We want a hand-held twin-thruster underwater scooter for holiday swimmers, snorkellers and recreational divers, about 10,000 a year. They hold it in front of them with both hands, in pools, lakes and the sea. It has to fit a travel bag, so keep it under 600 mm wide, 240 mm long and 220 mm high, and under 4.5 kg. If somebody lets go, it should just float in fresh water, right way up.

Power is 690 W in total at 25.9 V nominal, which suits the chargers we already sell. I want 0.18 hours at full power and about 80 N of pull with the swimmer held still. It must be IP68 and good for 30 m. The battery has to come out without tools, for charging and travel. It may only run with both hands on it, and needs a lock against accidental starts. A child's finger (IEC 61032 probe 19) mustn't reach the blades in use. It also carries an action camera of up to 0.2 kg on the usual three-prong fork: prongs 3 mm thick on a 6.2 mm pitch, 7.5 mm end radius, M5 thumbscrew.

We make pool and water-sports gear, with our own toolroom, injection and blow moulding, machining, sheet metal, welding and electronics assembly. Around us are the usual suppliers of castings, forgings, extrusions, rubber, composites, foam, springs, motors and cells. Tooling for this volume is fine, but I'd like left and right to share parts wherever they can. Owners will rinse it and clear out weed and sand; anything deeper comes back to our service bench.

# The design

**What 30 metres and one swimmer ask for**

At 30 m the water presses with 0.3 MPa. My first question is whether to keep it out of the hull at all. A sealed shell would need panels at least 100 mm wide. With a 2.8 mm wall, a clamped panel sees 0.5 × 0.3 × 100² / 2.8² = 191 MPa, about three times what PC-ABS stands. So the hull floods, and only the battery, controller, lights, switches and connections are sealed, each by itself. Thin walls then carry handling and thrust, not depth.

Energy comes next. 690 W for 0.18 h is 124 Wh, and the pack's own 45 W of heat makes it 132 Wh. Fourteen 3.7 V cells of the 18650 size would hold 129.5 Wh at 2.5 Ah each, a little short. I take 2.8 Ah cells of 10.36 Wh: seven in series give 25.9 V, two in parallel give 5.6 Ah, and the pack holds 145 Wh. Each cell delivers 13.3 A against a rating of 25 A.

**Hands between the jets**

With the thrusters against the body and the grips outboard, the jets would leave about 106 mm from the middle and blow at the swimmer's head and shoulders. I put the grips inboard and the thrusters outside them, 403 mm apart. The span adds up as 88.6 mm of column, two grip spaces of 95 mm and two rings of 124 mm: 527 mm. The price is leverage. If one motor stops, the other's 44 N at 201.5 mm turns the scooter with 8.9 N·m. Hands centred 184 mm apart hold that with 48 N each, on top of the pull. A large bare hand about fills the 95 mm; a gloved one lacks room. This stays open: the grips must grow, and the 600 mm limit leaves 73 mm.

The cells could lie in the wing above the grips, but that is the best place for buoyancy. I stand them upright low in the column and fill the wing with rigid foam. Weight below and foam above should turn the scooter upright. By my estimate this foam alone would leave it 0.13 kg too heavy for fresh water, so a skinned foam sleeve of 0.19 litres goes round each intake duct. The sleeves are narrower than the rings behind them and add nothing to the size. The pack drops out downward.

The shell divides where moulds can open. The main frame holds the wing's tub, upper column, upper grip halves and both rings; the lower frame holds the battery bay, lower grip halves and a thin rail; a cover closes the wing. All are injection moulded in PC-ABS. Slides core the two frames from above and below. From trigger to ring centre, 44 N acts on a 136 mm arm, or 6.0 N·m. The trigger pocket weakens the grip just there, so wing and rail tie the ring to the column as well.

**A motor that may get wet**

A dry motor needs a rotating seal, and a plain lip seal is meant for roughly 0.05 MPa, not 0.3. I choose a flooded outrunner with an epoxy-coated stator, driving the propeller directly. It is rated 0.72 N·m at 3,800 rpm, with 1.1 N·m at peak. I estimate 0.6 N·m for the propeller and 0.1 for water drag and the thrust washer, so the margin is thin; if it fails, the pitch must come down.

The shaft is 316 stainless, running in two grooved, water-lubricated polymer bushes. Thrust passes through a ground 14 mm washer to the rear bush's flange: 44 N on about 114 mm² is 0.39 MPa, at some 1.9 m/s. A 2 mm cross pin drives the propeller. At peak torque each shear plane takes 1.1 / 0.00596 = 185 N, or 59 MPa. The bearing tube and rotor plate are turned from 6061 and anodised; at 20,000 of each a year, bar work suits them.

The propeller is moulded in glass-filled nylon, with four blades, 84.6 mm diameter and 52 mm pitch. For 40 N through the roughly 49 cm² left round the pod at the outlet, water must leave at √(40 / (1000 × 0.0049)) = 2.9 m/s, or 14 l/s. I use the same hand of propeller on both sides. Opposite hands would cancel the torque but need a second mould, and 1.44 N·m over 184 mm is only 8 N at each hand.

Each duct is two glass-filled PP mouldings that meet inside the ring. The rear one includes struts, motor pod and outlet guard. The same six screws hold both. The intake is long for one reason: it keeps the blades more than 44 mm behind the grille's outer face. The grille twists on by 22° in the propeller's direction, so line winding up through the bars pulls it tighter. A screw through the duct's wall then stands behind one of its toes and bars the way back. The screw's head also keeps the foam sleeve on.

**Battery, triggers and leads**

The pack is a welded polycarbonate case. Resin poured to 14.5 mm below the lid's joint backs the walls and soaks up heat: about 45 W for 710 s is 32 kJ, and at 1,000 J/K that is 32 K. Cells that vent downward blow into lanes in the floor, then up a flue to a relief valve. An oval boss with two O-rings enters the bay plate, where two 4 mm pins carry the current. Two quarter-turn latches hold the pack.

A switch plunger through a seal would collect sand. Instead each trigger carries a magnet past a potted Hall switch. The spring rate is about 0.32 N/mm, so the finger feels 3.8 N rising to 5.1 N over 4 mm. The gate drivers' supply comes on only with both triggers pressed, so a lock on the right one alone keeps both motors off.

The controller is potted in a die-cast aluminium tray cooled by the flood water. Three 2.3 mm leads run from each motor through a thick strut and the grip. They arrive with their plugs fitted, so the strut's channel is open toward the front and closed by a small clamp.

**Putting it together and getting back in**

Camera fork, lights, cleats and thrusters go into the main frame. The lower frame comes up with bay plate, wake magnet, triggers and column foam already in it. The controller drops in from above, followed by its plugs, the wing foam and the cover. Each intake then takes its foam sleeve, grille and lock screw. Pack and latch collar come last. For service, eight screws open the wing, and the propeller's nut is reached through the open intake. Six screws hold each thruster, which leaves rearward once its grille and sleeve are off, but its leads come free only with the two frames apart.

**Against the brief**

- Size: met, at 527 × 213 × 198 mm against 600 × 240 × 220 mm.
- Mass: not shown until weighed; the rated 4.08 kg is 9% under 4.5 kg.
- Floating in fresh water: not shown yet. At that mass I estimate 3.89 litres displaced without the sleeves and 4.27 with them, so 0.19 kg is to spare, and 0.3 kg in the sea. A 0.2 kg camera that displaces 0.1 litres takes about half of the 0.19 kg. The sleeves lie lower and further forward than the wing's foam, so the tank must also show how level it floats. Weighing and tank trim decide, as does how far the foam shrinks at depth. The centres of weight and buoyancy must first be worked out, and foam added if needed.
- Power and voltage: met, at 690 W and 25.9 V.
- Running time: not shown, and to be tested. With the pack's own 45 W of heat it is 145 / 735 = 0.197 h, if the cells still give 2.8 Ah at 13.3 A. They may give 8% less and still reach 0.18 h; a pack that has aged by more than that will not. That needs cells of higher capacity, or the buyer must say whether a new pack's time is enough.
- Pull: to be tested. I estimate 88 N. At 170 rpm/V, 3,800 rpm needs 22.4 V before losses, so pull fades as the pack empties. For how long it holds 80 N must be worked out.
- IP68 at 30 m: to be pressure-tested, above all the lid weld and the space over the resin. The plugs and Hall switches name no depth; their makers must confirm 30 m.
- Finger probe: met as drawn with the grilles on: the 44 mm probe stops 1 mm short of the blades in front and over 20 mm short behind. Tolerances must be added up against that 1 mm. With one off, the blades are about 39 mm inside the mouth. That is within a child's reach, so a screw locks each grille on; clearing weed from behind it takes a screwdriver.
- Battery without tools: met. At 145 Wh, over the usual 100 Wh, it flies only with the airline's approval; the buyer must say whether that will do. Keys in a bag could short its sockets, so the protection board keeps them dead until a magnet in the bay's ceiling or a charger's voltage wakes it. I estimate 8 mT at the board's magnetic switch, which needs 3 mT; this has to be tested beside the steel cells, and so does whether our chargers still start. In the bay the sockets are live, so they must be dried before the pack goes in.
- Two-handed running and lock: the lock holds the right trigger, as it leaves it 0.3 mm and the switch needs 2.6 mm. That this keeps both motors off, and that they run only with both hands on, isn't shown until the controller is programmed, without a one-handed mode.
- Camera fork: met, with prongs of 3.0 to 3.1 mm at the parting plane; the hold on a 0.2 kg camera at speed is to be tested.
- Shared sides: met for the thrusters, triggers and latches; the two cleats are mirror images.
- 10,000 a year: suits the moulds; line rate is to be tested.

There is no sacrificial anode. Sealed anodising, insulating bushes and filled joints protect the aluminium beside stainless steel, and the owner must rinse it after use.

design.py (build123d, millimetres) builds the pieces and their assembly, and ends with product, the parts list, where each made piece names the folder of its shop programs. Its other words: bodies: what moves as one, the first standing still; joins: how the copies of a body hold; joints: a tree, each at 0 in the pose drawn; after: joints that move first; holds_by: the pair that keeps a setting, or hand, or load; lifted: off the floor for this move; flexible: thin and springy; stops: copies that meet at the end of a range; followers: pushed along until they touch; springs: their two ends; cables: drawn only; order: each copy with the way it comes from, and how far; show: about six seconds of the product at work; stands: false if it is held, hung or bolted down; comes_out: pulls right out; in_place: wound, tied or threaded where it sits; carries: the load of its use; yearly: how many are made in a year; spec: the ratings, loads, sizes and flows of such a product; turn: leaves its place by turning; drives: what moves each axis; tools: tool points with their payload; balances: it walks, flies, swims or balances. Part 1 of 4:

FILE: design.py
"""Twin-thruster underwater scooter: a flooded wing frame, two ducted direct-drive thrusters and a sealed 25.9 V pack.

x runs across the span, z up from the battery's underside, y rearward from the middle of the rings. It travels toward -y.
"""
from functools import cache
from math import cos, hypot, radians, sin, sqrt, tan

from build123d import *


# ---- Frames ----
WALL = 2.8
DRAFT = 1.0
LEAN = 1.2  # draft of the long faces that leave fore and aft
SEAM_GAP = 0.1

# Wing, a row every 20 from the middle: nose y, tail y (both, then the z of seam, crease and top
WING_STEP = 20
WING = [(-155, 58, 160, 176, 198.3), (-153.7, 57.9, 159, 175.7, 197.8), (-149, 57.6, 156.3, 174.5, 196), (-139, 57, 151.8, 166, 182.6),
        (-124, 56, 146.3, 157.5, 170.8), (-105, 54, 141, 150, 160.2), (-84, 50.5, 136.6, 144, 151.2), (-63, 45, 133, 139.3, 144),
        (-45, 38, 130, 135.6, 138.5), (-33, 32.5, 127.5, 133.2, 135.1), (-27, 27.5, 126, 131.8, 133.1)]
CROWN_X, WING_TIP_X = 40, 200
WING_ARCH = (141.5, 400, 9.2)  # underside: height in the middle, radius there, fall outward
COVER_END_X, COVER_END_LEAN = 172, 45
LIP_T, LIP_H, LIP_END_X, FLOAT_END_X = 1.3, 2.2, 156, 160
# Scoop in the crown: y and z of the floor's middle, tilt of the section, half width of the floor, its camber
SCOOP = [(-150.5, 163, 90, 24.5, 1.8), (-146.5, 169, 64, 24.5, 1.8), (-137, 174.5, 30, 24, 1.1), (-120, 181, 17, 22.5, 0.6), (-98, 186.8, 11, 19.5, 0.4), (-76, 190.3, 5, 16.5, 0.3), (-56, 192, -30, 14, 0.2)]
SCOOP_BEVEL = 50

COLUMN_HALF, COLUMN_FRONT, COLUMN_REAR = 44.3, -82, 52
COLUMN_SEAM_Z = 83
TOP_BLEND = (22, 38, 3, 23)  # reach at the side, the front and the rear; height
FOOT_BLEND = (17, 4, 2.5, 16)

GRIP_FALL, GRIP_KNEE_X = 10.5, 42.5
GRIP_H, GRIP_D = 33.4, 40
GRIP_BLEND = 6.5
GRIP_END_X, GRIP_END_LEAN = 133, 11
ROOT_X, ROOT_HALF = 141, 17.5  # the lower half runs on in a tongue under the grip's outer root

RING_X, RING_Z, RING_R, RING_BORE_R = 201.5, 71.5, 62, 56.3
RING_HALF = 32  # half its length
RING_LIP = 28  # the bore is narrowest this far ahead of the middle
RING_TAPER = 1.5
HORN_R, FOOT_X = 8, 164  # blend from ring to wing; inner face of the foot that takes the rail

RAIL_ARCH = (32.8, 510, 8.3)
RAIL_T, RAIL_END_X = 4.5, 176
RAIL_STEP = 22  # a row every 22 from the middle: front y and rear y
RAIL = [(-89, 57), (-87.5, 56.7), (-80, 54), (-64, 45), (-48, 34.5), (-37, 29.5), (-30.5, 27.6), (-27.7, 27), (-27, 27)]
TONGUE_T = 3.8  # the rail's end, which lies in a pocket of the ring's foot

# ---- Screws for plastics, all A4: pilot, clearance hole, boss, well for the head ----
SMALL = dict(pilot=2.3, clear=3.2, boss=6.4, well=6.2)  # 2.9
LARGE = dict(pilot=2.8, clear=3.8, boss=7.4, well=7.2)  # 3.5
PIN_DRAFT = 0.6
COVER_SCREWS = [(side * x, y) for side in (1, -1) for x, y in ((47, -124), (90, -92), (130, -48), (100, 40))]
COVER_WEB = 2.4  # under the heads of these screws
DECK_SCREWS = [(side * 27, y) for side in (1, -1) for y in (-64, 38)]
GRIP_SCREW = (118, -5)
COLLAR_SCREWS = [(side * 54, y) for side in (1, -1) for y in (-22, 22)]
CLEAT_X, CLEAT_PITCH, CLEAT_LENGTH, CLEAT_SPIGOT = 170.5, 20, 31, 6.4
CLEAT_CROWN = (168, 19.5, 9.2)  # x, z and radius of the bump inside the ring
SPIGOT_D, SPIGOT_H = 5.8, 1.2
DECK_Z, DECK_SINK = 80, 0.8  # the bay's ceiling, and how far the deck screws' heads are let into it
LEAD_WINDOW = (1, 17, 70)  # front, rear and top of the window in each ring, which passes the motor's plug
COMB_X, COMB_PITCH, LEAD_Y, LEAD_RISE = 96, 4, 7, 6  # a comb holds the motor leads this far above the grip's seam
TRAY_Z = 108  # underside of the controller
FLOAT_PEGS = [(side * 19, -38) for side in (1, -1)]
DRAINS = [(side * 30, y) for side in (1, -1) for y in (-46, -30)]
WAKE_AT, WAKE_D, WAKE_T, WAKE_SINK = (14, 39), 12, 3, 1  # the magnet that wakes the pack, let into the bay's ceiling from above

# ---- Triggers and lock, in the grip's frame: x along the grip, y rearward, z up ----
TRIGGER_X = 65.8
PAD_L, PAD_H, PAD_R = 42, 24, 9
PAD_FACE_Y, PAD_CROWN_R, PAD_WALL = -29.5, 26, 2
TRIGGER_TRAVEL = 4
POCKET_Y, SEAT_Y, BULKHEAD_Y = -9.4, -9, -6.9  # floor of the trigger's pocket, and both faces of the wall behind it
STEM_D, SPRING_SEAT_Y = 6, -25
STEM_BUSH_D, STEM_BUSH_L, STEM_FLANGE_D, STEM_FLANGE_T = 8, 2, 11, 1
DIMPLE_PITCH, DIMPLE_ROWS = 4.85, [(-8.6, 6), (-2.9, 8), (2.9, 8), (8.6, 6)]
MAGNET_D, MAGNET_T, MAGNET_BORE, MAGNET_SINK = 10, 3, 3.2, 6
HALL_TRAVEL = 2.2  # the magnet's middle passes the Hall element after this much of the trigger's travel
HALL_AT, HALL_D, HALL_L, HALL_FLAT = (55, BULKHEAD_Y + MAGNET_T / 2 + HALL_TRAVEL, 72), 6, 14, 2.2  # the flat faces the magnet, this far from the axis
HALL_LEAD_Y = -0.5  # where its lead enters the column
LOCK_TRAVEL, LOCK_T, LOCK_NECK = 5, 4, (7, 15)
DETENT_AT, DETENT_BALL, DETENT_DEPTH, DETENT_FLOOR_Z = (8.5, 12), 3, 0.5, 66.5
DETENT_FLANK = 35  # slope of the lock's two conical dimples, which stand upright like the ball's pocket

# ---- Camera fork: action-camera standard, prongs 3 thick on a pitch of 6.2, radius 7.5, M5 thumbscrew ----
MOUNT_Y, MOUNT_Z, MOUNT_SEAT_Z = -135, 127.5, 145.2
PRONG_T, PRONG_PITCH, PRONG_R, SLOT_TOP_Z = 3, 6.2, 7.5, 140
MOUNT_BASE, MOUNT_SCREW_PITCH, MOUNT_BOSS_H = (15.6, 20), 11, 3.5
NUT_BOSS, NUT_H = 3.2, 4.7

# ---- Lights on the column's rear face ----
LENS_Y, LENS_Z, LENS_TILT = 48.5, 102, 0.6
LENS_W, LENS_H, LENS_DEEP, LENS_WALL = 36, 26, 9, 1.8
CROSS_L, CROSS_W, CROSS_ANGLE = 29, 3.4, 34

# ---- Thrusters, in their own frame: z forward from the ring's middle, x toward the thick strut ----
THRUSTER_CLOCK = 10  # the thick strut points this far below the horizontal
LUG_R, LUG_COUNT, LUG_W, LUG_T, LUG_Z = 52.3, 6, 9, 3, 13
DUCT_R, NOZZLE_END_Z = 47.5, -34
DUCT_MOUTH_Z = 94  # keeps the blades over 44 behind the grille's face, beyond a child's finger (IEC 61032 probe 19)
STRUT_Z = -10  # the motor leads leave at this level
STRUT_HALF = (6, 7.8)  # the thick strut's section, across and along the flow
LEAD_D, LEAD_PITCH = 2.3, 2.5
LEAD_FLOOR_Z, LEAD_PINCH, CLAMP_SEAT_Z = STRUT_Z - 1.5 * LEAD_D, 0.6, -5  # the three leads lie on each other in a slot, under their clamp
BORE_R, LEDGE_R, LEDGE_Z, SLIM_DRAFT = 43.8, 42.5, DUCT_MOUTH_Z - 2.4, 0.55
JOINT_R = BORE_R + (LEDGE_Z - LUG_Z) * tan(radians(SLIM_DRAFT))  # the bore, where intake duct and nozzle meet
FOOT_ANGLE, FOOT_W, FOOT_R, FOOT_Z = 76.5, 7.4, 40, DUCT_MOUTH_Z - 5
GRILLE_TWIST, LEDGE_SWEEP = 22, 20  # the grille comes off against the propeller's turn
TAB_R, TAB_SWEEP = 43, 12  # four tabs in the duct's mouth, which show the toes their way in
TOE_W, TOE_WINDOW_W, TOE_Z = 4.4, 4.7, LEDGE_Z - 0.15
GRILLE_RISE, GRILLE_HUB_R, GRILLE_RINGS, GRILLE_R, BAR_W, BAR_H, SPOKES = 8, 7.8, (17, 26.5, 36.5), 47, 2, 4, 8
POD_R, POD_RIM_Z, POD_TAIL_Z, MOTOR_SEAT_Z = 29, -2, -44, -7
FLANGE_D, FLANGE_T, MOTOR_SCREW_R = 32, 5, 12
TUBE_D, TUBE_END_Z, BUSH_D, BUSH_L = 12, 23, 7, 8
BUSH_SEAT_D = BUSH_D + 0.02  # as reamed; anodising closes it to 7
BUSH_BORE, THRUST_D, BUSH_FLANGE_T, THRUST_WASHER_T = 5.1, 14, 1.5, 1.4
STATOR_D, STATOR_Z, STATOR_L, TEETH = 40, 3, 18, 12
ROTOR_D, ROTOR_BORE, ROTOR_Z, POLES = 48, 45, 1, 14
PLATE_Z, PLATE_T, PLATE_HUB_D, PLATE_HUB_Z, DOME_SCREW_R = 26, 4, 14, 41, 16
JOURNAL_D, SHAFT_D, SHAFT_ENDS, END_PLAY = 5, 6, (MOTOR_SEAT_Z - BUSH_FLANGE_T, 62.5), 0.3
TAIL_TAP, TAIL_DRILL = 6, 8  # depths of the M3 hole in the shaft's tail
PIN_D, PIN_L, PIN_Z, NUT_Z = 2, 10, 43, 57
DOME_R, DOME_SEAT_Z, DOME_TOP_Z = 27.6, 34, 40
PROP_R, PROP_HUB_R, PROP_Z, PROP_PITCH, BLADES = 42.3, 13, PLATE_HUB_Z, 52, 4
TRAILING_EDGE = [(11, 26), (20, 20), (30, 14), (37, 10), (41, 11.5), (PROP_R, 18)]  # radius and angle
LEADING_EDGE = [(PROP_R, 74), (40.8, 80), (36, 86), (26, 91), (17, 90), (11, 86)]

# ---- Battery joint ----
PLUG_L, PLUG_W, PLUG_PLAY, CONTACT_PITCH = 28, 15, 0.1, 13
PLATE_SCREWS = [(x, y) for x in (-22, 22) for y in (-13, 13)]
COLLAR_Z, COLLAR_SEAT_Z = 17, 22.5
COLLAR = [(COLLAR_Z, 64.5, -47, 50), (23, 68.8, -54, 51.5), (28, 74.5, -61, 53), (35, 84, -72, 55)]  # z, half width, front and rear
LATCH_X, LATCH_SHAFT_D, LATCH_FLATS, LEVER_W, LEVER_Z = 46.5, 8, 6, 4.7, 12
CAM_Z, CAM_REACH, CAM_W, CAM_RAMP, CAM_CAP_Z, LEDGE_TOP = 21.5, 13.6, 11.4, (3.2, 1.4), 25.3, 25
PACK_PLAY = 0.7  # the latched pack can rise this far, which takes up the tolerances of frame, collar, cam and case
PLUG_TOP, SEAL_LEVELS, SEAL_CORD, GROOVE_DEPTH, GROOVE_W = 88.7, (82.4, 86), 2, 1.4, 2.7  # radial gland for a 2 mm cord (ISO 3601-2)
SOCKET_D, SOCKET_BORE, CONTACT_D, CUSHION_Z, ROOF_Z, WELL_Z = 7, 4.4, 4, 95, 98, 107.2
BAND_D, BAND_L, BAND_Z, BAND_PLAY, BAND_SLIT = 5, 7, 80.3, 0.2, 2  # a louvre band for a 4 mm pin, and the undercut that it sits in
SOCKET_FLOOR_Z, SOCKET_FLANGE_Z, SOCKET_FLANGE_D, KEY_GROOVE, KEY_GROOVE_D = 79.5, 72.9, 9, (75.5, 77.5), 5.8
RIVET_D, RIVET_HOLE_D, RIVET_HEAD_D, RIVET_HEAD_H = 2.2, 2.3, 3.4, 0.9  # each socket's tail, riveted over its bus bar

# ---- Battery: seven pairs of 18650 cells in series ----
PACK_TOP, LID_Z, PACK_WALL, PACK_FLOOR, PACK_DRAFT = 76.5, 73.5, 2.8, 3, 0.75
PACK_HALF, PACK_FACE_HALF = 36.6, 21
PACK_FRONT, PACK_SHOULDER, PACK_REAR = -73, -56, 45
DENT_X, DENT_HALF, DENT_WALL = 32.6, 10, 2  # the latches turn under the top of this dent
DIRECTOR_W, DIRECTOR_H, LID_PLAY, STACK_PLAY = 0.9, 0.4, 0.15, 0.4  # the lid's weld ridge; play at its lip, and over the cell holder
CELL_D, CELL_L, CELL_PITCH, CELL_Z, CELL_ROW_Y = 18.4, 65, 19.6, 4.6, -41.2
CAP_RISE, BARRIER_D, BARRIER_BORE, BARRIER_T = 0.3, 18, 11, 0.25  # the plus cap stands over the can's shoulder, and an insulating ring lies on this
CELL_POCKET_D = 18.7
NOSE_ROW_Y = round(CELL_ROW_Y - CELL_PITCH * sin(radians(60)), 1)
CELL_ROWS = [CELL_ROW_Y + k * CELL_PITCH for k in range(4)]
CELL_PAIRS = [[(column * CELL_PITCH, CELL_ROWS[row + k]) for k in (0, 1)] for column, row in ((-1, 2), (-1, 0), (1, 0), (0, 0), (0, 2), (1, 2))]
CELL_PAIRS.insert(2, [(side * CELL_PITCH / 2, NOSE_ROW_Y) for side in (-1, 1)])
THERMISTOR_Y = round(CELL_ROWS[-1] + CELL_D / 2 + 0.9, 1)  # in a bed of glue on the rearmost middle cell
STRIP_W, STRIP_T, BAR_T, BUS_W, TAB_L = 8, 0.3, 0.8, 7, 10
HOLDER_H, HOLDER_PAD_D, NOSE_PAD, BOARD_T = 3, 10.9, (NOSE_ROW_Y - 9.8, NOSE_ROW_Y - 7.6), 1.6
BMS_Y, BMS_Z, BMS_W, BMS_H = 30.4, CELL_Z + CELL_L / 2, 60, 62
# Gas from a cell that vents downward runs along lanes in the floor and up a flue to the space over the resin, and leaves by the valve
LOW_VENTS = [cell for pair in CELL_PAIRS[::2] for cell in pair]
LANE_W, LANE_DEPTH, VENT_POCKET_D, FOAM_T = 5, 1.5, 11, 2
FLUE_HALF, FLUE_Y, FLUE_TOP_Z, FREEBOARD = 10, 38.2, 68.5, 9.5
RESIN_Z = FLUE_TOP_Z - FREEBOARD
VALVE_AT, VALVE_D = (23.5, -54.5), 8
RIB_DRAFT = 0.5

# ---- Controller ----
TRAY_Y, TRAY_W, TRAY_L, TRAY_H, TRAY_WALL, EAR_T = -13, 64, 92, 20, 2, 3
BOARD_W, BOARD_L, BOARD_Z, PARTS_H = 58, 86, 116, 2.6
TAP_DEPTH, DRILL_DEPTH = 5.2, 6.3  # to the tap's tip and the drill's shoulder; blind, so that no water creeps up the threads
BOARD_SCREWS = [(x, y) for x in (-24.5, 24.5) for y in (-38.5, 38.5)]
PLINTH = (23, -11, 11)  # half width, front and rear of the pad under the transistors
SUPPLY_AT, MOTOR_AT, SIGNAL_AT = (0, -34), (19.5, LEAD_Y - TRAY_Y), [(-14, 37), (0, 37), (14, 37)]  # on the board
POWER_SOCKET_D, SIGNAL_SOCKET_D, SOCKET_H, SOCKET_TAIL = 14, 8, 13, 2.6
POWER_PINS, SIGNAL_PINS = (3, 3.4, 2.4), (5, 2.1, 0.7)  # how many, the radius of their circle, and their holes
KEY_ANGLE = 180  # a socket's key and its pin 1 lie opposite the way in which the plug's leads leave
LIGHT_W, LIGHT_H, LIGHT_Z = 31.6, 21.6, -4.6
LIGHT_LEAD_AT, SIGNAL_D = (0, 5), 1.8


# ---- Ways of drawing ----
def slope(degrees):
    return tan(radians(degrees))


def polar(r, degrees):
    return r * cos(radians(degrees)), r * sin(radians(degrees))


def row_at(rows, step, x):
    """The row of a table at x, on smooth curves that are symmetric about the middle."""
    k = min(int(abs(x) / step), len(rows) - 2)
    t = abs(x) / step - k
    after = rows[k + 2] if k + 2 < len(rows) else [3 * c - 3 * b + a for a, b, c in zip(*rows[-3:])]
    return [b + t * (c - a + t * (2 * a - 5 * b + 4 * c - d + t * (3 * (b - c) + d - a))) / 2 for a, b, c, d in zip(rows[abs(k - 1)], rows[k], rows[k + 1], after)]


def arch_z(arch, x):
    """Height of an arc that runs out into two straight flanks."""
    top, radius, fall = arch
    knee = min(abs(x), radius * sin(radians(fall)))
    return top - radius + sqrt(radius ** 2 - knee ** 2) - (abs(x) - knee) * slope(fall)


def curve(points):
    """A smooth curve inside its control polygon."""
    inner = len(points) - 3
    return Edge.make_bspline(points, [0] * 3 + [k / inner for k in range(inner + 1)] + [1] * 3, 3)


def hoop(*polygons):
    """A closed section from control polygons; one of two points is a line."""
    return Wire([curve(p) if len(p) > 2 else Edge.make_line(*p) for p in polygons])


def skinned(*spans):
    """One solid from lofts that follow each other, with a crease where two meet."""
    faces = [face for span in spans for face in Shell.make_loft(span, ruled=len(span) == 2).faces()]
    return Solid(Shell([*faces, Face(spans[0][0]), Face(spans[-1][-1])]))


def blend(start, corner, end, steps=5):
    """Sections of a rounded corner, from three sections given as control polygons."""
    return [hoop(*([a * (1 - t) ** 2 + b * 2 * t * (1 - t) + c * t * t for a, b, c in zip(*trio)] for trio in zip(start, corner, end))) for t in (k / steps for k in range(steps + 1))]


def each(polygons, move):
    return [[Vector(move(*p)) for p in polygon] for polygon in polygons]


def inset(shape_at, x, wall):
    """The control polygon shape_at(x), drawn clockwise in y and z, moved inward by a true wall."""
    here, ahead, behind = ([Vector(p) for p in shape_at(x + d)] for d in (0, 0.01, -0.01))
    out = []
    for k, p in enumerate(here):
        ways = [(b - a).normalized() for a, b in zip(here[max(k - 1, 0):], here[max(k, 1):k + 2])]
        along = (ways[0] + ways[-1]).normalized()
        inward = Vector(along.Y, -along.X)
        out.append(p + inward * (wall * hypot(1, inward.dot(ahead[k] - behind[k]) / 0.02) / sqrt(along.dot(ways[0]))))
    return [(p.X, p.Y) for p in out]


def both_sides(shape):
    return [shape, shape.mirror(Plane.YZ)]


def across(outline, reach=400):
    """A face drawn in x and z, run right through fore and aft."""
    return Solid.extrude(Plane.XZ.offset(-reach / 2) * Face(outline), (0, -reach, 0))


def outline(points):
    return Wire.make_polygon(points)


class Post(BasePartObject):
    """A drafted boss or core pin along z: d at its tip, growing toward its root."""

    def __init__(self, d, tip, root, draft=PIN_DRAFT, mode=Mode.ADD):
        length = abs(root - tip)
        plane = Plane((0, 0, tip), x_dir=(0.6, 0.8, 0), z_dir=(0, 0, root - tip))
        super().__init__(Solid.make_cone(d / 2, d / 2 + length * slope(draft), length, plane) if draft else Solid.make_cylinder(d / 2, length, plane), mode=mode)


class Pad(BasePartObject):
    """A drafted block or rib along z: from corner to corner at its tip, growing toward its root."""

    def __init__(self, corner, opposite, tip, root, draft=PIN_DRAFT, mode=Mode.ADD):
        (x0, x1), (y0, y1) = (sorted(pair) for pair in zip(corner, opposite))
        ends = [outline([(x0 - g, y0 - g, z), (x1 + g, y0 - g, z), (x1 + g, y1 + g, z), (x0 - g, y1 + g, z)]) for z, g in ((tip, 0), (root, abs(root - tip) * slope(draft)))]
        sides = [Face(outline([a, b, d, c])) for (a, b), (c, d) in zip(*([(e @ 0, e @ 1) for e in end.edges()] for end in ends))]
        super().__init__(Solid(Shell([*sides, *map(Face, ends)])), mode=mode)


class Revolved(BasePartObject):
    """A profile of (r, z) corners turned about z; a third number rounds that corner."""

    def __init__(self, *corners, mode=Mode.ADD):
        face = Face(outline([(r, 0, z) for r, z, *_ in corners]))
        for r, z, *radius in corners:
            if radius:
                face = face.fillet_2d(radius[0], [face.vertices().sort_by_distance((r, 0, z))[0]])
        super().__init__(Solid.revolve(face, 360, Axis.Z), mode=mode)


# ---- The skin ----
def wing_under(x, y=0):
    return arch_z(WING_ARCH, x) + abs(y) * slope(LEAN)


def wing_seam(x):
    return row_at(WING, WING_STEP, x)[2]


def wing_top(x, flank):
    """Control polygon of the wing's upper side, nose to tail: flat on the crown, falling on the flanks."""
    nose, tail, seam, crease, top = row_at(WING, WING_STEP, x)
    if flank and abs(x) < CROWN_X + WING_STEP:
        crease, top = row_at([[3 * a - 3 * b + c for a, b, c in zip(*WING[2:5])], *WING[2:]], WING_STEP, abs(x) - WING_STEP)[3:]
    if not flank:
        crease, top = (a + (b - a) * (x / CROWN_X) ** 2 for a, b in zip(WING[0][3:], WING[2][3:]))
    low = seam - 0.7
    brow, rise, high = crease - low, top - crease, top - low
    return [(nose, low), (nose + 0.15 * brow, low + 0.55 * brow), (nose + 0.5 * brow, crease - 0.4), (nose + 1.2 * brow + 2, crease + 0.14 * rise), (0.66 * nose, top - 0.24 * rise),
            (0.32 * nose, top), (0, top), (0.38 * tail, top), (tail - 0.33 * high - 2, top - 0.15 * high), (tail - 0.07 * high, low + 0.42 * high), (tail, low)]


def wing_belly(x, wall=0.0, past=-0.7):
    """Control polygons of the wing's underside: tail to keel, keel to nose."""
    row, ahead, behind = (row_at(WING, WING_STEP, x + d) for d in (0, 0.01, -0.01))
    halves = []
    for k, way in ((1, -1), (0, 1)):
        edge = row[k] + way * wall * hypot(1, (ahead[k] - behind[k]) / 0.02)
        rim, floor = row[2] + past, wing_under(x, edge) + wall
        knee = floor + 0.55 * (row[2] - floor)
        lean = way * slope(4)
        halves.append([(edge + lean * (row[2] - rim), rim), (edge + lean * (row[2] - knee), knee), (edge + lean * (row[2] - floor) + way * 0.5, floor),
                       *((y, wing_under(x, y) + wall) for y in (edge + way * (9 - wall), edge + way * (16 - wall), 0))])
    return halves[0], halves[1][::-1]


def wing_spans(section, end):
    flank = [CROWN_X + (end - CROWN_X) * k / 12 for k in range(13)]
    return skinned([section(-x, True) for x in flank[::-1]], [section(CROWN_X * k / 3, False) for k in range(-3, 4)], [section(x, True) for x in flank])


def at_x(x, *polygons, lean=0.0, level=0.0):
    return hoop(*([(x + (z - level) * slope(lean), y, z) for y, z in polygon] for polygon in polygons))


@cache
def wing():
    def section(x, flank):
        top, (rear, front) = wing_top(x, flank), wing_belly(x)
        return at_x(x, top, [top[-1], *rear[1:]], [*front[:-1], top[0]])
    return wing_spans(section, WING_TIP_X)


@cache
def tub_room(wall=WALL):
    """The hollow of the wing's lower half; it stands a little above the seam."""
    def section(x):
        rear, front = wing_belly(x, wall, past=2)
        return at_x(x, [front[-1], rear[0]], rear, front, lean=2 * x / end, level=wing_seam(x))
    end = COVER_END_X - wall
    return skinned([section(end * k / 15) for k in range(-15, 16)])


@cache
def cover_room(wall=WALL):
    """The hollow of the wing's upper half; it reaches a little below the seam."""
    def section(x, flank):
        top = inset(lambda u: wing_top(u, flank), x, wall)
        if abs(abs(x) - CROWN_X) < 0.01:
            top = [((a + c) / 2, (b + d) / 2) for (a, b), (c, d) in zip(top, inset(lambda u: wing_top(u, not flank), x, wall))]
        nose, tail = rim_line(x, wall + LIP_T + 0.2)
        top[0], top[-1] = (nose - 0.3, wing_seam(x) - LIP_H - 1), (tail + 0.3, wing_seam(x) - LIP_H - 1)
        top[1], top[-2] = (max(top[1][0], nose), top[1][1]), (min(top[-2][0], tail), top[-2][1])
        top[2], top[-3] = (max(top[2][0], nose + 0.6), top[2][1]), (min(top[-3][0], tail - 0.6), top[-3][1])
        return at_x(x, top, [top[-1], top[0]], lean=-2 * x / end * (abs(x) > CROWN_X + 1), level=wing_seam(x))
    end = COVER_END_X - wall
    return wing_spans(section, end)


def rim_line(x, wall):
    """The y of nose and tail at the seam, a true wall further in."""
    row, ahead, behind = (row_at(WING, WING_STEP, x + d) for d in (0, 0.01, -0.01))
    return [row[k] + way * wall * hypot(1, (ahead[k] - behind[k]) / 0.02) for k, way in ((0, 1), (1, -1))]


@cache
def cover_lip():
    """The outside of the cover's lip, which enters the tub."""
    def section(x):
        (nose, tail), z = rim_line(x, WALL + 0.2), wing_seam(x)
        return outline([(x, nose + 0.35, z - LIP_H), (x, tail - 0.35, z - LIP_H), (x, tail + 0.15, z + 1), (x, nose - 0.15, z + 1)])
    return skinned([section(LIP_END_X * k / 15) for k in range(-15, 16)])


@cache
def over_wing_seam(lift=0.0):
    """All that lies above the wing cover's seam."""
    points = [(COVER_END_X * k / 16, wing_seam(COVER_END_X * k / 16) + lift) for k in range(-16, 17)]
    (x, z), rise = points[-1], 90
    far = x + rise * slope(COVER_END_LEAN)
    return across(Wire([Edge.make_spline(points), *Wire.make_polygon([(x, z), (far, z + rise), (-far, z + rise), (-x, z)], close=False).edges()]))


@cache
def scoop(wall=0.0):
    """The bevelled recess in the crown, or with a wall, what it takes from the hollow."""
    def section(y, z, tilt, half, camber):
        plane = Plane((0, y, z), x_dir=(1, 0, 0), z_dir=(0, cos(radians(tilt)), sin(radians(tilt))))
        half, high = half + wall * slope(SCOOP_BEVEL / 2 - 5), 16
        wide = half + high * slope(SCOOP_BEVEL)
        floor = Edge.make_three_point_arc((-half, camber + wall), (0, wall), (half, camber + wall))
        return plane * Wire([floor, *Wire.make_polygon([(half, camber + wall), (wide, -high), (-wide, -high), (-half, camber + wall)], close=False).edges()])
    rows = [list(row) for row in SCOOP]
    rows[0][1] -= 3 * wall
    rows[-1][0] += 1.6 * wall
    return skinned([section(*row) for row in rows])


def column_plan(wall=0.0, side=0.0, front=0.0, rear=0.0):
    """Control polygons of the column's outline, front half and rear half, grown by side, front and rear."""
    halves = []
    for end, grown, straight, round_x in ((COLUMN_FRONT + wall, -front, 0.62, 0.8), (COLUMN_REAR - wall, rear, 0.66, 0.88)):
        half = COLUMN_HALF - wall
        quarter = [(half + side, 0), (half + side * 0.98 - 0.3 * abs(end) * slope(LEAN), 0.3 * (end + grown / 2)), (half + side * 0.8 - straight * abs(end) * slope(LEAN), straight * (end + grown * 0.7)),
                   (half * 0.97 + side * 0.45, 0.86 * (end + grown * 0.85)), (half * round_x * 0.85 + side * 0.2, 0.985 * (end + grown * 0.97)), (half * 0.3, end + grown)]
        halves.append([*quarter, *((-x, y) for x, y in quarter[::-1])])
    return halves[0], halves[1][::-1]


def rail_top(x, y=0):
    return arch_z(RAIL_ARCH, x) + RAIL_T - abs(y) * slope(DRAFT * 0.7)


def column_head(wall, grow):
    """The flare that blends the column into the wing's underside, and a plug that ends it inside the wing."""
    side, front, rear, high = TOP_BLEND
    plan, wide = column_plan(wall - grow), column_plan(0, side, front, rear)
    start = each(plan, lambda x, y: (x, y, wing_under(0.8 * x) - high - (0.25 * front * (y / COLUMN_FRONT) ** 2 if y < 0 else 0)))
    corner = each(plan, lambda x, y: (x, y, wing_under(x, y) + wall))
    end = each(wide, lambda x, y: (x, y - (wall if y > 0 else 0) * (y / COLUMN_REAR) ** 2, wing_under(x, y) + wall + 0.6 + (5 * (y / COLUMN_REAR) ** 6 if y > 0 else 0)))
    plug = hoop(*each(wide, lambda x, y: (x, y - (wall if y > 0 else 0) * (y / COLUMN_REAR) ** 2, 153 + wall)))
    flare = blend(start, corner, end)
    return flare, [flare[-1], plug]


@cache
def column():
    side, front, rear, high = FOOT_BLEND
    plan, wide = column_plan(), column_plan(0, side, front, rear)
    foot = blend(each(wide, lambda x, y: (x, y, rail_top(x, y) - 0.5)), each(plan, lambda x, y: (x, y, rail_top(x, y))), each(plan, lambda x, y: (x, y, rail_top(0) + high)))
    flare, plug = column_head(0, 0)
    return skinned([hoop(*each(wide, lambda x, y: (x, y, 24))), foot[0]], foot, [foot[-1], flare[0]], flare, plug)


@cache
def column_room(wall=WALL):
    """The hollow of the upper column, which widens upward."""
    flare, plug = column_head(wall, 0.3)
    return skinned([hoop(*each(column_plan(wall + 0.3), lambda x, y: (x, y, COLUMN_SEAM_Z - 3))), flare[0]], flare, plug)


def grip_z(x):
    return COLUMN_SEAM_Z - (abs(x) - GRIP_KNEE_X) * slope(GRIP_FALL)


def grip_oval(wall=0.0):
    """Control polygons of the grip's section about its centre line, front half and rear half."""
    deep, high = GRIP_D / 2 - wall, GRIP_H / 2 - wall
    half = [(0, high), (0.3 * deep, 0.99 * high), (0.76 * deep, 0.86 * high), (deep, 0.36 * high)]
    half += [(y, -z) for y, z in half[::-1]]
    return [(-y, z) for y, z in half], half[::-1]


@cache
def grip():
    """The right grip, blended into column and ring."""
    def at(x, y, w):
        return x, y, grip_z(x) + w

    def on_column(y, w, out=0.0):
        return at(COLUMN_HALF - abs(y) * slope(LEAN) + out, y, w)

    def on_ring(y, w, out=0.0):
        x = RING_X - RING_R
        for _ in range(6):
            x = RING_X - sqrt((RING_R - abs(y) * slope(RING_TAPER)) ** 2 - (grip_z(x) + w - RING_Z) ** 2)
        return at(x - out, y, w)
    oval, wide = grip_oval(), grip_oval(-GRIP_BLEND)
    root = blend(each(wide, lambda y, w: on_column(y, w, -0.4)), each(oval, on_column), each(oval, lambda y, w: on_column(y, w, GRIP_BLEND)))
    tip = blend(each(oval, lambda y, w: on_ring(y, w, GRIP_BLEND)), each(oval, on_ring), each(wide, lambda y, w: on_ring(y, w, -0.8)))
    plugs = [hoop(*each(wide, lambda y, w: at(x, y, w))) for x in (COLUMN_HALF - 8, RING_X - RING_R + 16)]
    return skinned([plugs[0], root[0]], root, [root[-1], tip[0]], tip, [tip[-1], plugs[1]])


@cache
def under_lower_seam(lift=0.0, shift=0.0):
    """All that lies below the seam of column and grips."""
    end, drop = GRIP_END_X + shift, 24
    foot = end + drop * slope(GRIP_END_LEAN)
    right = [(GRIP_KNEE_X, COLUMN_SEAM_Z + lift), (end, grip_z(end) + lift), (foot, grip_z(end) - drop), (foot, -40)]
    return across(outline([*right, *((-x, z) for x, z in right[::-1])]))


@cache
def ring():
    """The right ring before it is bored, with its blend into the wing and the foot for the rail."""
    centre = Vector(RING_X, RING_Z)
    on = lambda degrees, r=RING_R: centre + Vector(polar(r, degrees))
    bottom, horn = 270 - RAIL_ARCH[2], 142
    foot_top = Vector(FOOT_X, RING_Z - sqrt(RING_R ** 2 - (RING_X - FOOT_X) ** 2))
    foot = Vector(FOOT_X, on(bottom).Y + (on(bottom).X - FOOT_X) * slope(RAIL_ARCH[2]))
    eye = on(horn, RING_R + HORN_R)
    horn_end = eye + Vector(polar(HORN_R, 75))
    with BuildPart() as part:
        with BuildSketch(Plane.XZ):
            with BuildLine():
                ThreePointArc(on(bottom), on(0), on(108))
                Polyline(on(108), horn_end + Vector(0, 5), horn_end)
                ThreePointArc(horn_end, eye + Vector(HORN_R, 0), on(horn))
                ThreePointArc(on(horn), on(180), foot_top)
                Polyline(foot_top, foot, on(bottom))
            make_face()
        extrude(amount=RING_HALF, taper=RING_TAPER)
        fillet(part.faces().sort_by(Axis.Y)[0].edges(), 2)
        mirror(about=Plane.XZ)
    return part.part


@cache
def ring_bore():
    """Narrowest at the inlet lip, and widening toward the rear."""
    wide = RING_BORE_R + 1.1
    with BuildPart() as part:
        with BuildSketch(Plane((RING_X, 0, RING_Z))):
            with BuildLine():
                Polyline((RING_BORE_R + 1.6, -RING_HALF - 0.2), (RING_BORE_R + 9, -RING_HALF - 30), (0, -RING_HALF - 30), (0, RING_HALF + 20), (wide + (RING_LIP + RING_HALF + 17) * slope(0.9), RING_HALF + 20), (wide, 3 - RING_LIP), (RING_BORE_R, -RING_LIP))
                RadiusArc((RING_BORE_R, -RING_LIP), (RING_BORE_R + 1.6, -RING_HALF - 0.2), -7)
            make_face()
        revolve(axis=Axis((RING_X, 0, RING_Z), (0, 1, 0)))
    return part.part


@cache
def rail():
    def section(x):
        low, halves = arch_z(RAIL_ARCH, x), []
        for edge in row_at(RAIL, RAIL_STEP, x):
            way = -1 if edge > 0 else 1
            halves.append([(edge + way * 1.2, low), (edge - way * 0.3, low + 0.6), (edge - way * 0.3, rail_top(x, edge) - 0.7), *((y, rail_top(x, y)) for y in (edge + way * 2.5, edge + way * 6, edge + way * 12, 0))])
        return at_x(x, halves[0], halves[1][::-1], [halves[1][0], halves[0][0]])
    return skinned([section(RAIL_END_X * k / 14) for k in range(-14, 15)])


@cache
def under_rail(lift=0.0):
    """All that lies below the rail's underside."""
    top, radius, fall = RAIL_ARCH
    knee, far = radius * sin(radians(fall)), RING_X
    at = lambda x: (x, arch_z(RAIL_ARCH, x) + lift)
    return across(Wire([Edge.make_three_point_arc(at(-knee), at(0), at(knee)), *Wire.make_polygon([at(knee), at(far), (far, -40), (-far, -40), at(-far), at(-knee)], close=False).edges()]))


@cache
def trunk():
    """Column and grips, which the lower seam divides between the two frames."""
    return column().fuse(*both_sides(grip()))


@cache
def grip_room(wall=WALL, start=COLUMN_HALF - 7, end=ROOT_X - 0.4, way=1):
    """The hollow of the right grip; its ends lean for a core that leaves downward (way 1) or upward."""
    ends = [hoop(*each(grip_oval(wall), lambda y, w: (x + w * lean * slope(DRAFT), y, grip_z(x) + w))) for x, lean in ((start, way), (end, -way))]
    return skinned(ends)


@cache
def bay_room(wall=WALL, ceiling=DECK_Z):
    """The battery bay, which opens downward in a bell mouth."""
    plan, wide = column_plan(wall - 0.2), column_plan(wall, FOOT_BLEND[0] + 1.5, 2.2, 1.2)
    mouth = blend(each(wide, lambda x, y: (x, y, arch_z(RAIL_ARCH, x) - 0.8)), each(column_plan(wall - 0.4), lambda x, y: (x, y, rail_top(x) - 2)), each(plan, lambda x, y: (x, y, rail_top(0) + FOOT_BLEND[3] - 3)))
    return skinned([hoop(*each(wide, lambda x, y: (x, y, 20))), mouth[0]], mouth, [mouth[-1], hoop(*each(column_plan(wall + 0.15), lambda x, y: (x, y, ceiling)))])


def grip_frame(side):
    """Where a trigger sits: x along the grip, y rearward."""
    return Location((side * TRIGGER_X, 0, grip_z(TRIGGER_X)), (0, GRIP_FALL if side > 0 else 180 - GRIP_FALL, 0))


def thruster_frame(side):
    return Location((side * RING_X, 0, RING_Z), (90, 0, 180 + THRUSTER_CLOCK if side > 0 else -THRUSTER_CLOCK))


def cover_joint_z(x):
    return round(wing_seam(x) - 2, 1)


LENS_FRAME = Location((0, LENS_Y, LENS_Z), (-90 - LENS_TILT, 0, 0))
GRIP_JOINT_Z = round(grip_z(GRIP_SCREW[0]), 1)
DETENT = (grip_frame(1) * Pos(*DETENT_AT, DETENT_DEPTH - LOCK_T / 2 - DETENT_BALL / 2)).position
CLEAT_SCREW_Z = round(arch_z(RAIL_ARCH, CLEAT_X) + 0.5, 1)


# ---- Frames ----
@cache
def trigger_pocket():
    """Pocket and stem hole of the right trigger."""
    with BuildPart() as pocket:
        with BuildSketch(Plane.XZ.offset(-POCKET_Y)):
            with Locations((0.35, 0)):  # more play at the outer end, where the slanted pad passes as the frames close
                RectangleRounded(PAD_L + 1.2, PAD_H + 0.5, PAD_R + 0.25)
        extrude(amount=22, taper=-PIN_DRAFT)
        with BuildSketch(Plane.XZ.offset(-POCKET_Y + 0.6)):
            Circle(STEM_BUSH_D / 2 + 0.1)
        extrude(amount=-5)
    return grip_frame(1) * pocket.part


@cache
def lock_slot(longer=0.0):
    with BuildPart() as slot:
        with Locations(grip_frame(1) * Rot(-90, 0, 0)):
            Pad((LOCK_NECK[0] - LOCK_TRAVEL - 0.03 - longer, -LOCK_T / 2 - 0.2), (LOCK_NECK[1] + 0.03 + longer, LOCK_T / 2 + 0.2), GRIP_D / 2 - WALL - 0.5, GRIP_D)
    return slot.part


def bulkhead(way):
    """The rib behind the right trigger, in the half above (way 1) or below the seam; its bevelled edge leads in between stem bush and magnet."""
    with BuildPart() as rib:
        with Locations((TRIGGER_X, 0, grip_z(TRIGGER_X))):
            Pad((-PAD_L / 2 - 1.3, SEAT_Y + 0.15), (PAD_L / 2 + 2, BULKHEAD_Y - 0.15), -9 * way, 24 * way)
        with BuildSketch(Plane(grip_frame(1) * Plane.YZ.location)):
            for face, out in ((SEAT_Y, -1), (BULKHEAD_Y, 1)):
                Polygon(*[(face + out * 0.2, -2.5), (face - out * 0.5, 0), (face + out * 0.2, 2.5)][::-out], align=None)
        extrude(amount=PAD_L, both=True, mode=Mode.SUBTRACT)
    return rib.part


@cache
def lead_comb():
    """Hangs from the roof of the right grip, and pinches the three motor leads while the frames are closed."""
    with BuildPart() as comb:
        with Locations((COMB_X, LEAD_Y, grip_z(COMB_X) + LEAD_RISE)):
            Pad((-0.7, -1.7 * COMB_PITCH), (0.7, 1.7 * COMB_PITCH), -3, 12)
            with GridLocations(0, COMB_PITCH, 1, 3):
                Pad((-2, 0.05 - LEAD_D / 2), (2, LEAD_D / 2 - 0.05), LEAD_D / 2 + 0.2, -4, DRAFT, mode=Mode.SUBTRACT)
    return comb.part


@cache
def cross(grow, low, high):
    """The X of the lights, narrowing from low to high along z, or widening if it is grown."""
    with BuildPart() as bars:
        for angle in (CROSS_ANGLE, -CROSS_ANGLE):
            with BuildSketch(Plane.XY.offset(low)):
                SlotOverall(CROSS_L + 2 * grow, CROSS_W + 2 * grow, rotation=angle)
            extrude(amount=high - low, taper=-PIN_DRAFT if grow else PIN_DRAFT)
    return bars.part


@cache
def ring_fittings():
    """Six screw bosses, each on twin webs, and five centring ribs, in the thruster's frame; the motor leads cross where the sixth rib would be."""
    seat = LUG_Z + LUG_T
    with BuildPart() as fittings:
        with PolarLocations(LUG_R, LUG_COUNT, 30):
            Revolved((0, seat), (SMALL["boss"] / 2 - 0.1, seat), (SMALL["boss"] / 2 + 0.03, RING_LIP), (SMALL["boss"] / 2 - 0.8, RING_LIP + 1.5), (0, RING_LIP + 1.5))
            for side in (1, -1):
                Pad((1, side * 1.3), (6.5, side * 2.5), seat, RING_LIP, 0.55)
            Post(SMALL["pilot"] - 0.15, seat + 11.7, seat, 0.5, mode=Mode.SUBTRACT)
        with PolarLocations(0, LUG_COUNT - 1, 60, 300):
            Pad((DUCT_R + 0.55, -0.7), (RING_BORE_R + 2.6, 0.7), -8, RING_LIP, 0.55)
    return fittings.part


@cache
def root_cores():
    """The gap under the right grip's outer root, and the window by which the motor's plug and leads leave the ring."""
    front, rear, top = LEAD_WINDOW
    with BuildPart() as cores:
        Pad((GRIP_END_X - 4, -ROOT_HALF), (ROOT_X, ROOT_HALF), grip_z(ROOT_X) + 0.8, -25)
        Pad((ROOT_X - 3, front), (RING_X - RING_BORE_R + 1.5, rear), top, -25)
    return cores.part


@cache
def tip_core():
    """Cores out the right wing tip from the rear, inside the ring."""
    with BuildPart() as core:
        with BuildSketch(Plane.XZ.offset(RING_LIP + 1.5)):
            Polygon((172.5, 112), (189.2, 120), (189.2, 129.3), (179, 129.3), (173, 123.8), align=None)
        extrude(amount=-70, taper=-PIN_DRAFT)
    return core.part


@cache
def horn_core():
    """Cores out the blend between wing and right ring from above."""
    with BuildPart() as core:
        with BuildSketch(Plane.XZ):
            Polygon((157, 109), (168, 109), (168.3, 126), (149, 126), (154.5, 121.5), (156.8, 116.5), align=None)
        extrude(amount=RING_HALF, both=True)
        Pad((140, -RING_HALF + 4.5), (180, RING_HALF - 4.5), 105, 130, DRAFT, mode=Mode.INTERSECT)
    return core.part


@cache
def foot_cores():
    """The pocket for the rail's right end, and the holes for its cleat."""
    half = RAIL[-1][1] + 0.6
    with BuildPart() as cores:
        with BuildSketch(Plane.XZ):
            end = RAIL_END_X + 0.3
            Polygon(*((x, arch_z(RAIL_ARCH, x) + TONGUE_T) for x in (end, FOOT_X - 3)), (FOOT_X - 3, -25), (end + 0.5, -25), align=None)
        extrude(amount=half + 1, both=True)
        Pad((FOOT_X - 9, -half), (RING_X, half), 22, -26, PIN_DRAFT, mode=Mode.INTERSECT)
        for y0, y1 in ((-half + 1.5, -CLEAT_PITCH / 2 - 5), (-CLEAT_PITCH / 2 + 5, CLEAT_PITCH / 2 - 5), (CLEAT_PITCH / 2 + 5, half - 1.5)):
            Pad((FOOT_X + 2.3, y0), (FOOT_X + 5, y1), 20.6, 10, 2)
        with Locations((CLEAT_X, 0)), GridLocations(0, CLEAT_PITCH, 1, 2):
            Post(CLEAT_SPIGOT + 0.4, 28, 5)
    return cores.part


@cache
def frame_hollow():
    """The main frame's inside, less its bosses and ribs."""
    with BuildPart() as hollow:
        add(tub_room())
        add(both_sides(horn_core()))
        with Locations(thruster_frame(1), thruster_frame(-1)):
            Cylinder(RING_BORE_R + 4, 200, mode=Mode.SUBTRACT)
        add(column_room())
        add(both_sides(grip_room()))
        add([*both_sides(bulkhead(1)), *both_sides(lead_comb())], mode=Mode.SUBTRACT)
        for x, y in COVER_SCREWS:
            with Locations((x, y)):
                Post(LARGE["well"] + 4, cover_joint_z(x) + SPIGOT_H, wing_under(x) - 5, DRAFT, mode=Mode.SUBTRACT)
        for x, y in DECK_SCREWS:
            with Locations((x, y)):
                Post(LARGE["boss"] + 0.4, TRAY_Z, DECK_Z - 1, mode=Mode.SUBTRACT)
                Pad((0, -0.65), (x * 0.6, 0.65), TRAY_Z - 5, DECK_Z - 1, mode=Mode.SUBTRACT)
                Pad((-0.65, 0), (0.65, y * 0.4), TRAY_Z - 5, DECK_Z - 1, mode=Mode.SUBTRACT)
        with Locations(*((side * GRIP_SCREW[0], GRIP_SCREW[1]) for side in (1, -1))):
            Post(LARGE["boss"] + 0.6, GRIP_JOINT_Z - 3, GRIP_JOINT_Z + 20, mode=Mode.SUBTRACT)
        with Locations(LENS_FRAME):  # flat for the lens
            Pad((-LENS_W / 2 - 1, -LENS_H / 2 - 1), (LENS_W / 2 + 1, LENS_H), 0, 8, 20, mode=Mode.SUBTRACT)
        with Locations((0, MOUNT_Y)):  # seat of the camera fork
            Pad((-5.5, -11), (5.5, 11), MOUNT_SEAT_Z + MOUNT_BOSS_H + 2.2, MOUNT_SEAT_Z - 2, 3, mode=Mode.SUBTRACT)
            Pad((-9.5, -12), (9.5, 12), MOUNT_SEAT_Z + WALL, MOUNT_SEAT_Z - 2, 3, mode=Mode.SUBTRACT)
        with Locations(grip_frame(1)):  # holds the lock down on its detent
            Pad((0, 13), (18, 14.3), LOCK_T / 2 + 0.15, 16, 12, mode=Mode.SUBTRACT)
    return hollow.part


@cache
def frame_pins():
    """Wells and holes that enter the main frame from below."""
    with BuildPart() as pins:
        for x, y in COVER_SCREWS:
            with Locations((x, y)):
                Post(LARGE["well"], cover_joint_z(x) - COVER_WEB, COLUMN_SEAM_Z - 60)
        with Locations(*DECK_SCREWS):
            Post(LARGE["pilot"] - 0.15, COLUMN_SEAM_Z + 13, DECK_Z - 5, 0.5)
            Post(SPIGOT_D + 0.2, COLUMN_SEAM_Z + SPIGOT_H + 0.2, DECK_Z - 5, 3)
        with Locations(*((side * GRIP_SCREW[0], GRIP_SCREW[1]) for side in (1, -1))):
            Post(LARGE["pilot"] - 0.15, GRIP_JOINT_Z + 12.5, GRIP_JOINT_Z - 5, 0.5)
            Post(SPIGOT_D + 0.2, GRIP_JOINT_Z + SPIGOT_H + 0.2, GRIP_JOINT_Z - 5, 3)
        with Locations((0, MOUNT_Y)):
            w, d = (size / 2 + 0.2 for size in MOUNT_BASE)
            Pad((-w, -d), (w, d), MOUNT_SEAT_Z, COLUMN_SEAM_Z - 60, DRAFT)
            with GridLocations(0, MOUNT_SCREW_PITCH, 1, 2):
                Post(SMALL["boss"] + 0.2, MOUNT_SEAT_Z + MOUNT_BOSS_H + 0.1, MOUNT_Z + 5)
    return pins.part


def make_main_frame():
    """Wing tub, upper column, upper halves of the grips and both rings."""
    with BuildPart() as frame:
        add(wing().cut(over_wing_seam()))
        add(trunk().cut(under_lower_seam(), over_wing_seam(-1)))
        add(both_sides(ring().cut(over_wing_seam(-0.3))))
        add(both_sides(ring_bore()), mode=Mode.SUBTRACT)
        add(frame_hollow(), mode=Mode.SUBTRACT)
        add(frame_pins(), mode=Mode.SUBTRACT)
        with Locations(thruster_frame(1), thruster_frame(-1)):
            add(ring_fittings())
        add([*both_sides(trigger_pocket()), *both_sides(root_cores()), *both_sides(foot_cores()), *both_sides(tip_core()), lock_slot(longer=0.6), LENS_FRAME * cross(0.15, -1, 9)], mode=Mode.SUBTRACT)
        with BuildPart(mode=Mode.SUBTRACT):  # holes from above
            for x, y in COVER_SCREWS:
                with Locations((x, y)):
                    Post(LARGE["clear"], cover_joint_z(x) - WALL - 1, cover_joint_z(x) + 1)
                    Post(LARGE["boss"] + 0.2, cover_joint_z(x), cover_joint_z(x) + 3, 8)
            with Locations(*DECK_SCREWS):
                Post(LARGE["pilot"] - 0.1, COLUMN_SEAM_Z + 12.9, TRAY_Z + 1, 0.5)
            with Locations((0, MOUNT_Y)), GridLocations(0, MOUNT_SCREW_PITCH, 1, 2):
                Post(SMALL["clear"], MOUNT_SEAT_Z + 1, MOUNT_SEAT_Z + 9)
    return frame.part

def make_wing_cover():
    with BuildPart() as cover:
        add(wing())
        add(over_wing_seam(SEAM_GAP).fuse(cover_lip()), mode=Mode.INTERSECT)
        add(scoop(), mode=Mode.SUBTRACT)
        with BuildPart(mode=Mode.SUBTRACT):
            add(cover_room())
            add(scoop(WALL), mode=Mode.SUBTRACT)
            for x, y in COVER_SCREWS:  # bosses, cored up to the wall
                with Locations((x, y)):
                    Post(LARGE["boss"], cover_joint_z(x) - 4, 200, mode=Mode.SUBTRACT)
        for x, y in COVER_SCREWS:
            with Locations((x, y)):
                Pad((-5, -5), (5, 5), cover_joint_z(x), cover_joint_z(x) - 6, 0, mode=Mode.SUBTRACT)
        Pad((-6.5, WING[0][1] - 2), (6.5, WING[0][1]), WING[0][2] + 1.4, WING[0][2] + SEAM_GAP, 0)  # land for the gate
        add([cover_pilot(x, y) for x, y in COVER_SCREWS], mode=Mode.SUBTRACT)
    return cover.part


def cover_pilot(x, y):
    """A pilot hole that runs up to the cover's inner face."""
    roof = max(point.Z for point, _ in cover_room().find_intersection_points(Axis((x, y, 0), (0, 0, 1))))
    top = min(roof - 0.3, cover_joint_z(x) + 22)
    with BuildPart() as pilot:
        with Locations((x, y)):
            Post(LARGE["pilot"] - 0.25, top, cover_joint_z(x) - 1, 0.5)
    return pilot.part


@cache
def lower_pins():
    """The wells under the grips' screws, with their access holes through the rail."""
    with BuildPart() as pins:
        with Locations(*((side * GRIP_SCREW[0], GRIP_SCREW[1]) for side in (1, -1))):
            Post(LARGE["well"], GRIP_JOINT_Z - WALL, 5)
    return pins.part


@cache
def lower_share():
    """All that the lower frame may take of column and grips: what lies below their seam, and a tongue under each outer root."""
    with BuildPart() as share:
        add(under_lower_seam(0, -0.2))
        Pad((-ROOT_X + 0.2, -ROOT_HALF + 0.2), (ROOT_X - 0.2, ROOT_HALF - 0.2), grip_z(ROOT_X) - 3, 40)
    return share.part


BAY_GUIDES = [((PACK_HALF, -36), 0), ((PACK_HALF, 27), 0), ((10, PACK_FRONT), -90), ((10, PACK_REAR), 90)]  # where each meets the pack, and its way


@cache
def bay_guide():
    """A ramped rib that centres the pack before its boss meets the bay plate; x points away from the pack."""
    sections = [outline([(gap, -half, z), (12, -half, z), (12, half, z), (gap, half, z)]) for z, gap, half in ((47, 8, 0.45), (59, 0.55, 0.6), (DECK_Z + 1, 0.25, 0.85))]
    return skinned(sections[:2], sections[1:])


@cache
def hall_seat():
    """Its flat turns the right Hall switch to face the magnet."""
    with BuildPart() as seat:
        Post(HALL_D + 0.1, 0, 6)
        Pad((-HALL_D, -HALL_D), (HALL_FLAT + 0.05, HALL_D), 0, 6, mode=Mode.INTERSECT)
        Post(HALL_D - 2, -4.5, 1)
    return seat.part


def make_lower_frame():
    """Battery bay with its ceiling, lower halves of the grips, and the rail."""
    with BuildPart() as frame:
        add(trunk())
        add(lower_share(), mode=Mode.INTERSECT)
        add(under_rail(1), mode=Mode.SUBTRACT)
        add(rail())
        with BuildPart(mode=Mode.SUBTRACT):  # bay
            add(bay_room())
            with Locations(*COLLAR_SCREWS):
                Post(SMALL["boss"], 15, 45, mode=Mode.SUBTRACT)
            with Locations(*((x, y) for x in (-16, 16) for y in (-40, 26))):  # the pack stops on these pads
                Pad((-1, -8), (1, 8), PACK_TOP + PACK_PLAY, DECK_Z + 1, mode=Mode.SUBTRACT)
            add([guide for at, turn in BAY_GUIDES for guide in both_sides(Pos(at) * Rot(0, 0, turn) * bay_guide())], mode=Mode.SUBTRACT)
        with Locations(*COLLAR_SCREWS):  # bosses for the collar
            Post(SMALL["boss"] + 0.1, COLLAR_SEAT_Z, 33)
            Post(SMALL["pilot"] - 0.1, COLLAR_SEAT_Z + 9.5, COLLAR_SEAT_Z - 1, 0.5, mode=Mode.SUBTRACT)
        with BuildPart(mode=Mode.SUBTRACT):  # channels of the grips
            add(both_sides(grip_room(WALL, COLUMN_HALF - 0.5, ROOT_X + 4, -1)))
            add(both_sides(bulkhead(-1)), mode=Mode.SUBTRACT)
            for side in (1, -1):
                with Locations((side * GRIP_SCREW[0], GRIP_SCREW[1])):
                    Post(LARGE["well"] + 4, GRIP_JOINT_Z + 3, GRIP_JOINT_Z - 20, mode=Mode.SUBTRACT)
                with Locations((side * HALL_AT[0], HALL_AT[1])):
                    Post(HALL_D + 3.2, HALL_AT[2] + 5, HALL_AT[2] - 10, mode=Mode.SUBTRACT)
            with Locations((DETENT.X, DETENT.Y)):
                Post(DETENT_BALL + 3, DETENT.Z + 0.3, DETENT_FLOOR_Z - 6, mode=Mode.SUBTRACT)
        add(both_sides(Pos(HALL_AT) * hall_seat()), mode=Mode.SUBTRACT)
        with Locations(*DECK_SCREWS):
            Post(LARGE["well"], DECK_Z + DECK_SINK, DECK_Z - 0.5, mode=Mode.SUBTRACT)
        with Locations((DETENT.X, DETENT.Y)):
            Post(DETENT_BALL + 0.25, DETENT_FLOOR_Z, DETENT.Z + 1, 0.5, mode=Mode.SUBTRACT)
        joints = [(x, y, COLUMN_SEAM_Z) for x, y in DECK_SCREWS] + [(side * GRIP_SCREW[0], GRIP_SCREW[1], GRIP_JOINT_Z) for side in (1, -1)]
        with Locations(*joints):  # spigots that locate the main frame
            Post(SPIGOT_D - 0.1, SPIGOT_H, -1.5, 3)
            Post(LARGE["clear"], -4, 2, mode=Mode.SUBTRACT)
        with Locations(*FLOAT_PEGS):
            Post(3.4, COLUMN_SEAM_Z + 9, COLUMN_SEAM_Z - 1, DRAFT)
        with Locations(WAKE_AT):
            Post(WAKE_D + 0.2, COLUMN_SEAM_Z - WAKE_SINK, COLUMN_SEAM_Z + 1, mode=Mode.SUBTRACT)
        add([*both_sides(trigger_pocket()), lock_slot(), lower_pins()], mode=Mode.SUBTRACT)
        with BuildSketch(Plane.XY.offset(DECK_Z - 1)):  # ceiling: window for the bay plate, its screws, and vents
            SlotOverall(PLUG_L + 6, PLUG_W + 6)
            with Locations(*PLATE_SCREWS):
                Circle(SMALL["clear"] / 2)
            with Locations(*DRAINS):
                Circle(3)
        extrude(amount=6, mode=Mode.SUBTRACT)
        with BuildSketch(Plane.XZ) as tongue:
            Polygon(*((x, arch_z(RAIL_ARCH, x) + TONGUE_T) for x in (FOOT_X - 0.5, RAIL_END_X + 2)), (RAIL_END_X + 2, 25), (FOOT_X - 1.5, 25), align=None)
            mirror(about=Plane.YZ)
        extrude(tongue.sketch, amount=40, both=True, mode=Mode.SUBTRACT)
        with Locations(*((side * CLEAT_X, y * CLEAT_PITCH / 2, CLEAT_SCREW_Z) for side in (1, -1) for y in (1, -1))):
            Revolved((0, -3), (3.1, -3), (3, 0), (1.65, 1.5), (1.65, 6), (0, 6), mode=Mode.SUBTRACT)
    return frame.part


# ---- Thruster ----
def lugs(low):
    """Six ears round a duct, for the screws into the ring."""
    with BuildPart() as ears:
        with BuildSketch(Plane.XY.offset(low)):
            with PolarLocations(LUG_R, LUG_COUNT, 30):
                with Locations((-1.4, 0)):
                    RectangleRounded(9.4, LUG_W, 0.6)
                Circle(SMALL["clear"] / 2, mode=Mode.SUBTRACT)
        extrude(amount=LUG_T)
    return ears.part


def sector(start, sweep, *corners):
    """A profile of (r, z) corners turned through part of a circle."""
    return Solid.revolve(Face(outline([(r, 0, z) for r, z in corners])), sweep, Axis.Z).rotate(Axis.Z, start)


# The grille's lock screw stands behind a toe that has no click; z points outward along it
LOCK_ANGLE, LOCK_SEAT_R = FOOT_ANGLE + 90 - 5.4, 48.5
GRILLE_LOCK = Rot(0, 0, LOCK_ANGLE) * Pos(0, 0, FOOT_Z + 0.9) * Rot(0, 90, 0)


def make_intake_duct():
    """Line that the propeller winds up through the bars drags the grille onto the bayonet's end stops."""
    half_toe, brim = 3, DUCT_MOUTH_Z - 0.5  # degrees; the top of ledges and tabs
    with BuildPart() as duct:
        Revolved((JOINT_R + 1.4, LUG_Z), (DUCT_R, LUG_Z), (DUCT_R - (DUCT_MOUTH_Z - LUG_Z) * slope(SLIM_DRAFT), DUCT_MOUTH_Z, 0.8), (BORE_R + 0.05, DUCT_MOUTH_Z, 0.4), (BORE_R, LEDGE_Z),
                 (JOINT_R, LUG_Z + 1.7), (JOINT_R + 1.35, LUG_Z + 1.7))
        add(lugs(LUG_Z))
        with PolarLocations(0, 4, FOOT_ANGLE):  # bayonet: ledge, end stop and tab
            add(sector(half_toe + 3 - LEDGE_SWEEP, LEDGE_SWEEP, (LEDGE_R, LEDGE_Z), (BORE_R + 1, LEDGE_Z), (BORE_R + 1, brim), (LEDGE_R + 0.3, brim)))
            add(sector(half_toe, 3, (LEDGE_R, LEDGE_Z), (LEDGE_R + 0.1, FOOT_Z - 0.5), (BORE_R + 1, FOOT_Z - 0.5), (BORE_R + 1, LEDGE_Z)))
            add(sector(-GRILLE_TWIST - half_toe - 0.5 - TAB_SWEEP, TAB_SWEEP, (TAB_R, LEDGE_Z), (TAB_R + 0.1, FOOT_Z - 0.5), (BORE_R + 1, FOOT_Z - 0.5), (BORE_R + 1, brim), (TAB_R + 0.3, brim)))
        with PolarLocations(BORE_R + 0.9, 2, FOOT_ANGLE - half_toe - 1.2):  # two clicks, which the toes pass as the duct's mouth springs oval
            Post(2.8, FOOT_Z - 0.3, LEDGE_Z + 0.5)
        with Locations(GRILLE_LOCK):  # boss and hole for the lock screw, formed by a slide
            Post(SMALL["boss"], LOCK_SEAT_R, BORE_R + 1.2)
            Post(SMALL["pilot"] - 0.1, BORE_R - 1.8, LOCK_SEAT_R + 1, 0.5, mode=Mode.SUBTRACT)
    return duct.part


@cache
def lead_channel():
    """Runs from the pod's inside out through the duct's wall, and is open toward the front, so that the motor's leads are laid in with their plug on."""
    with BuildPart() as channel:
        Pad((POD_R - WALL - 1.5, -LEAD_D / 2), (DUCT_R + 1, LEAD_D / 2), LEAD_FLOOR_Z, LUG_Z + 3, SLIM_DRAFT)
        Pad((POD_R + 0.4, -2.6), (BORE_R - 0.4, 2.6), LEAD_FLOOR_Z - 1.2, CLAMP_SEAT_Z + 1, DRAFT)  # cores out the strut
    return channel.part
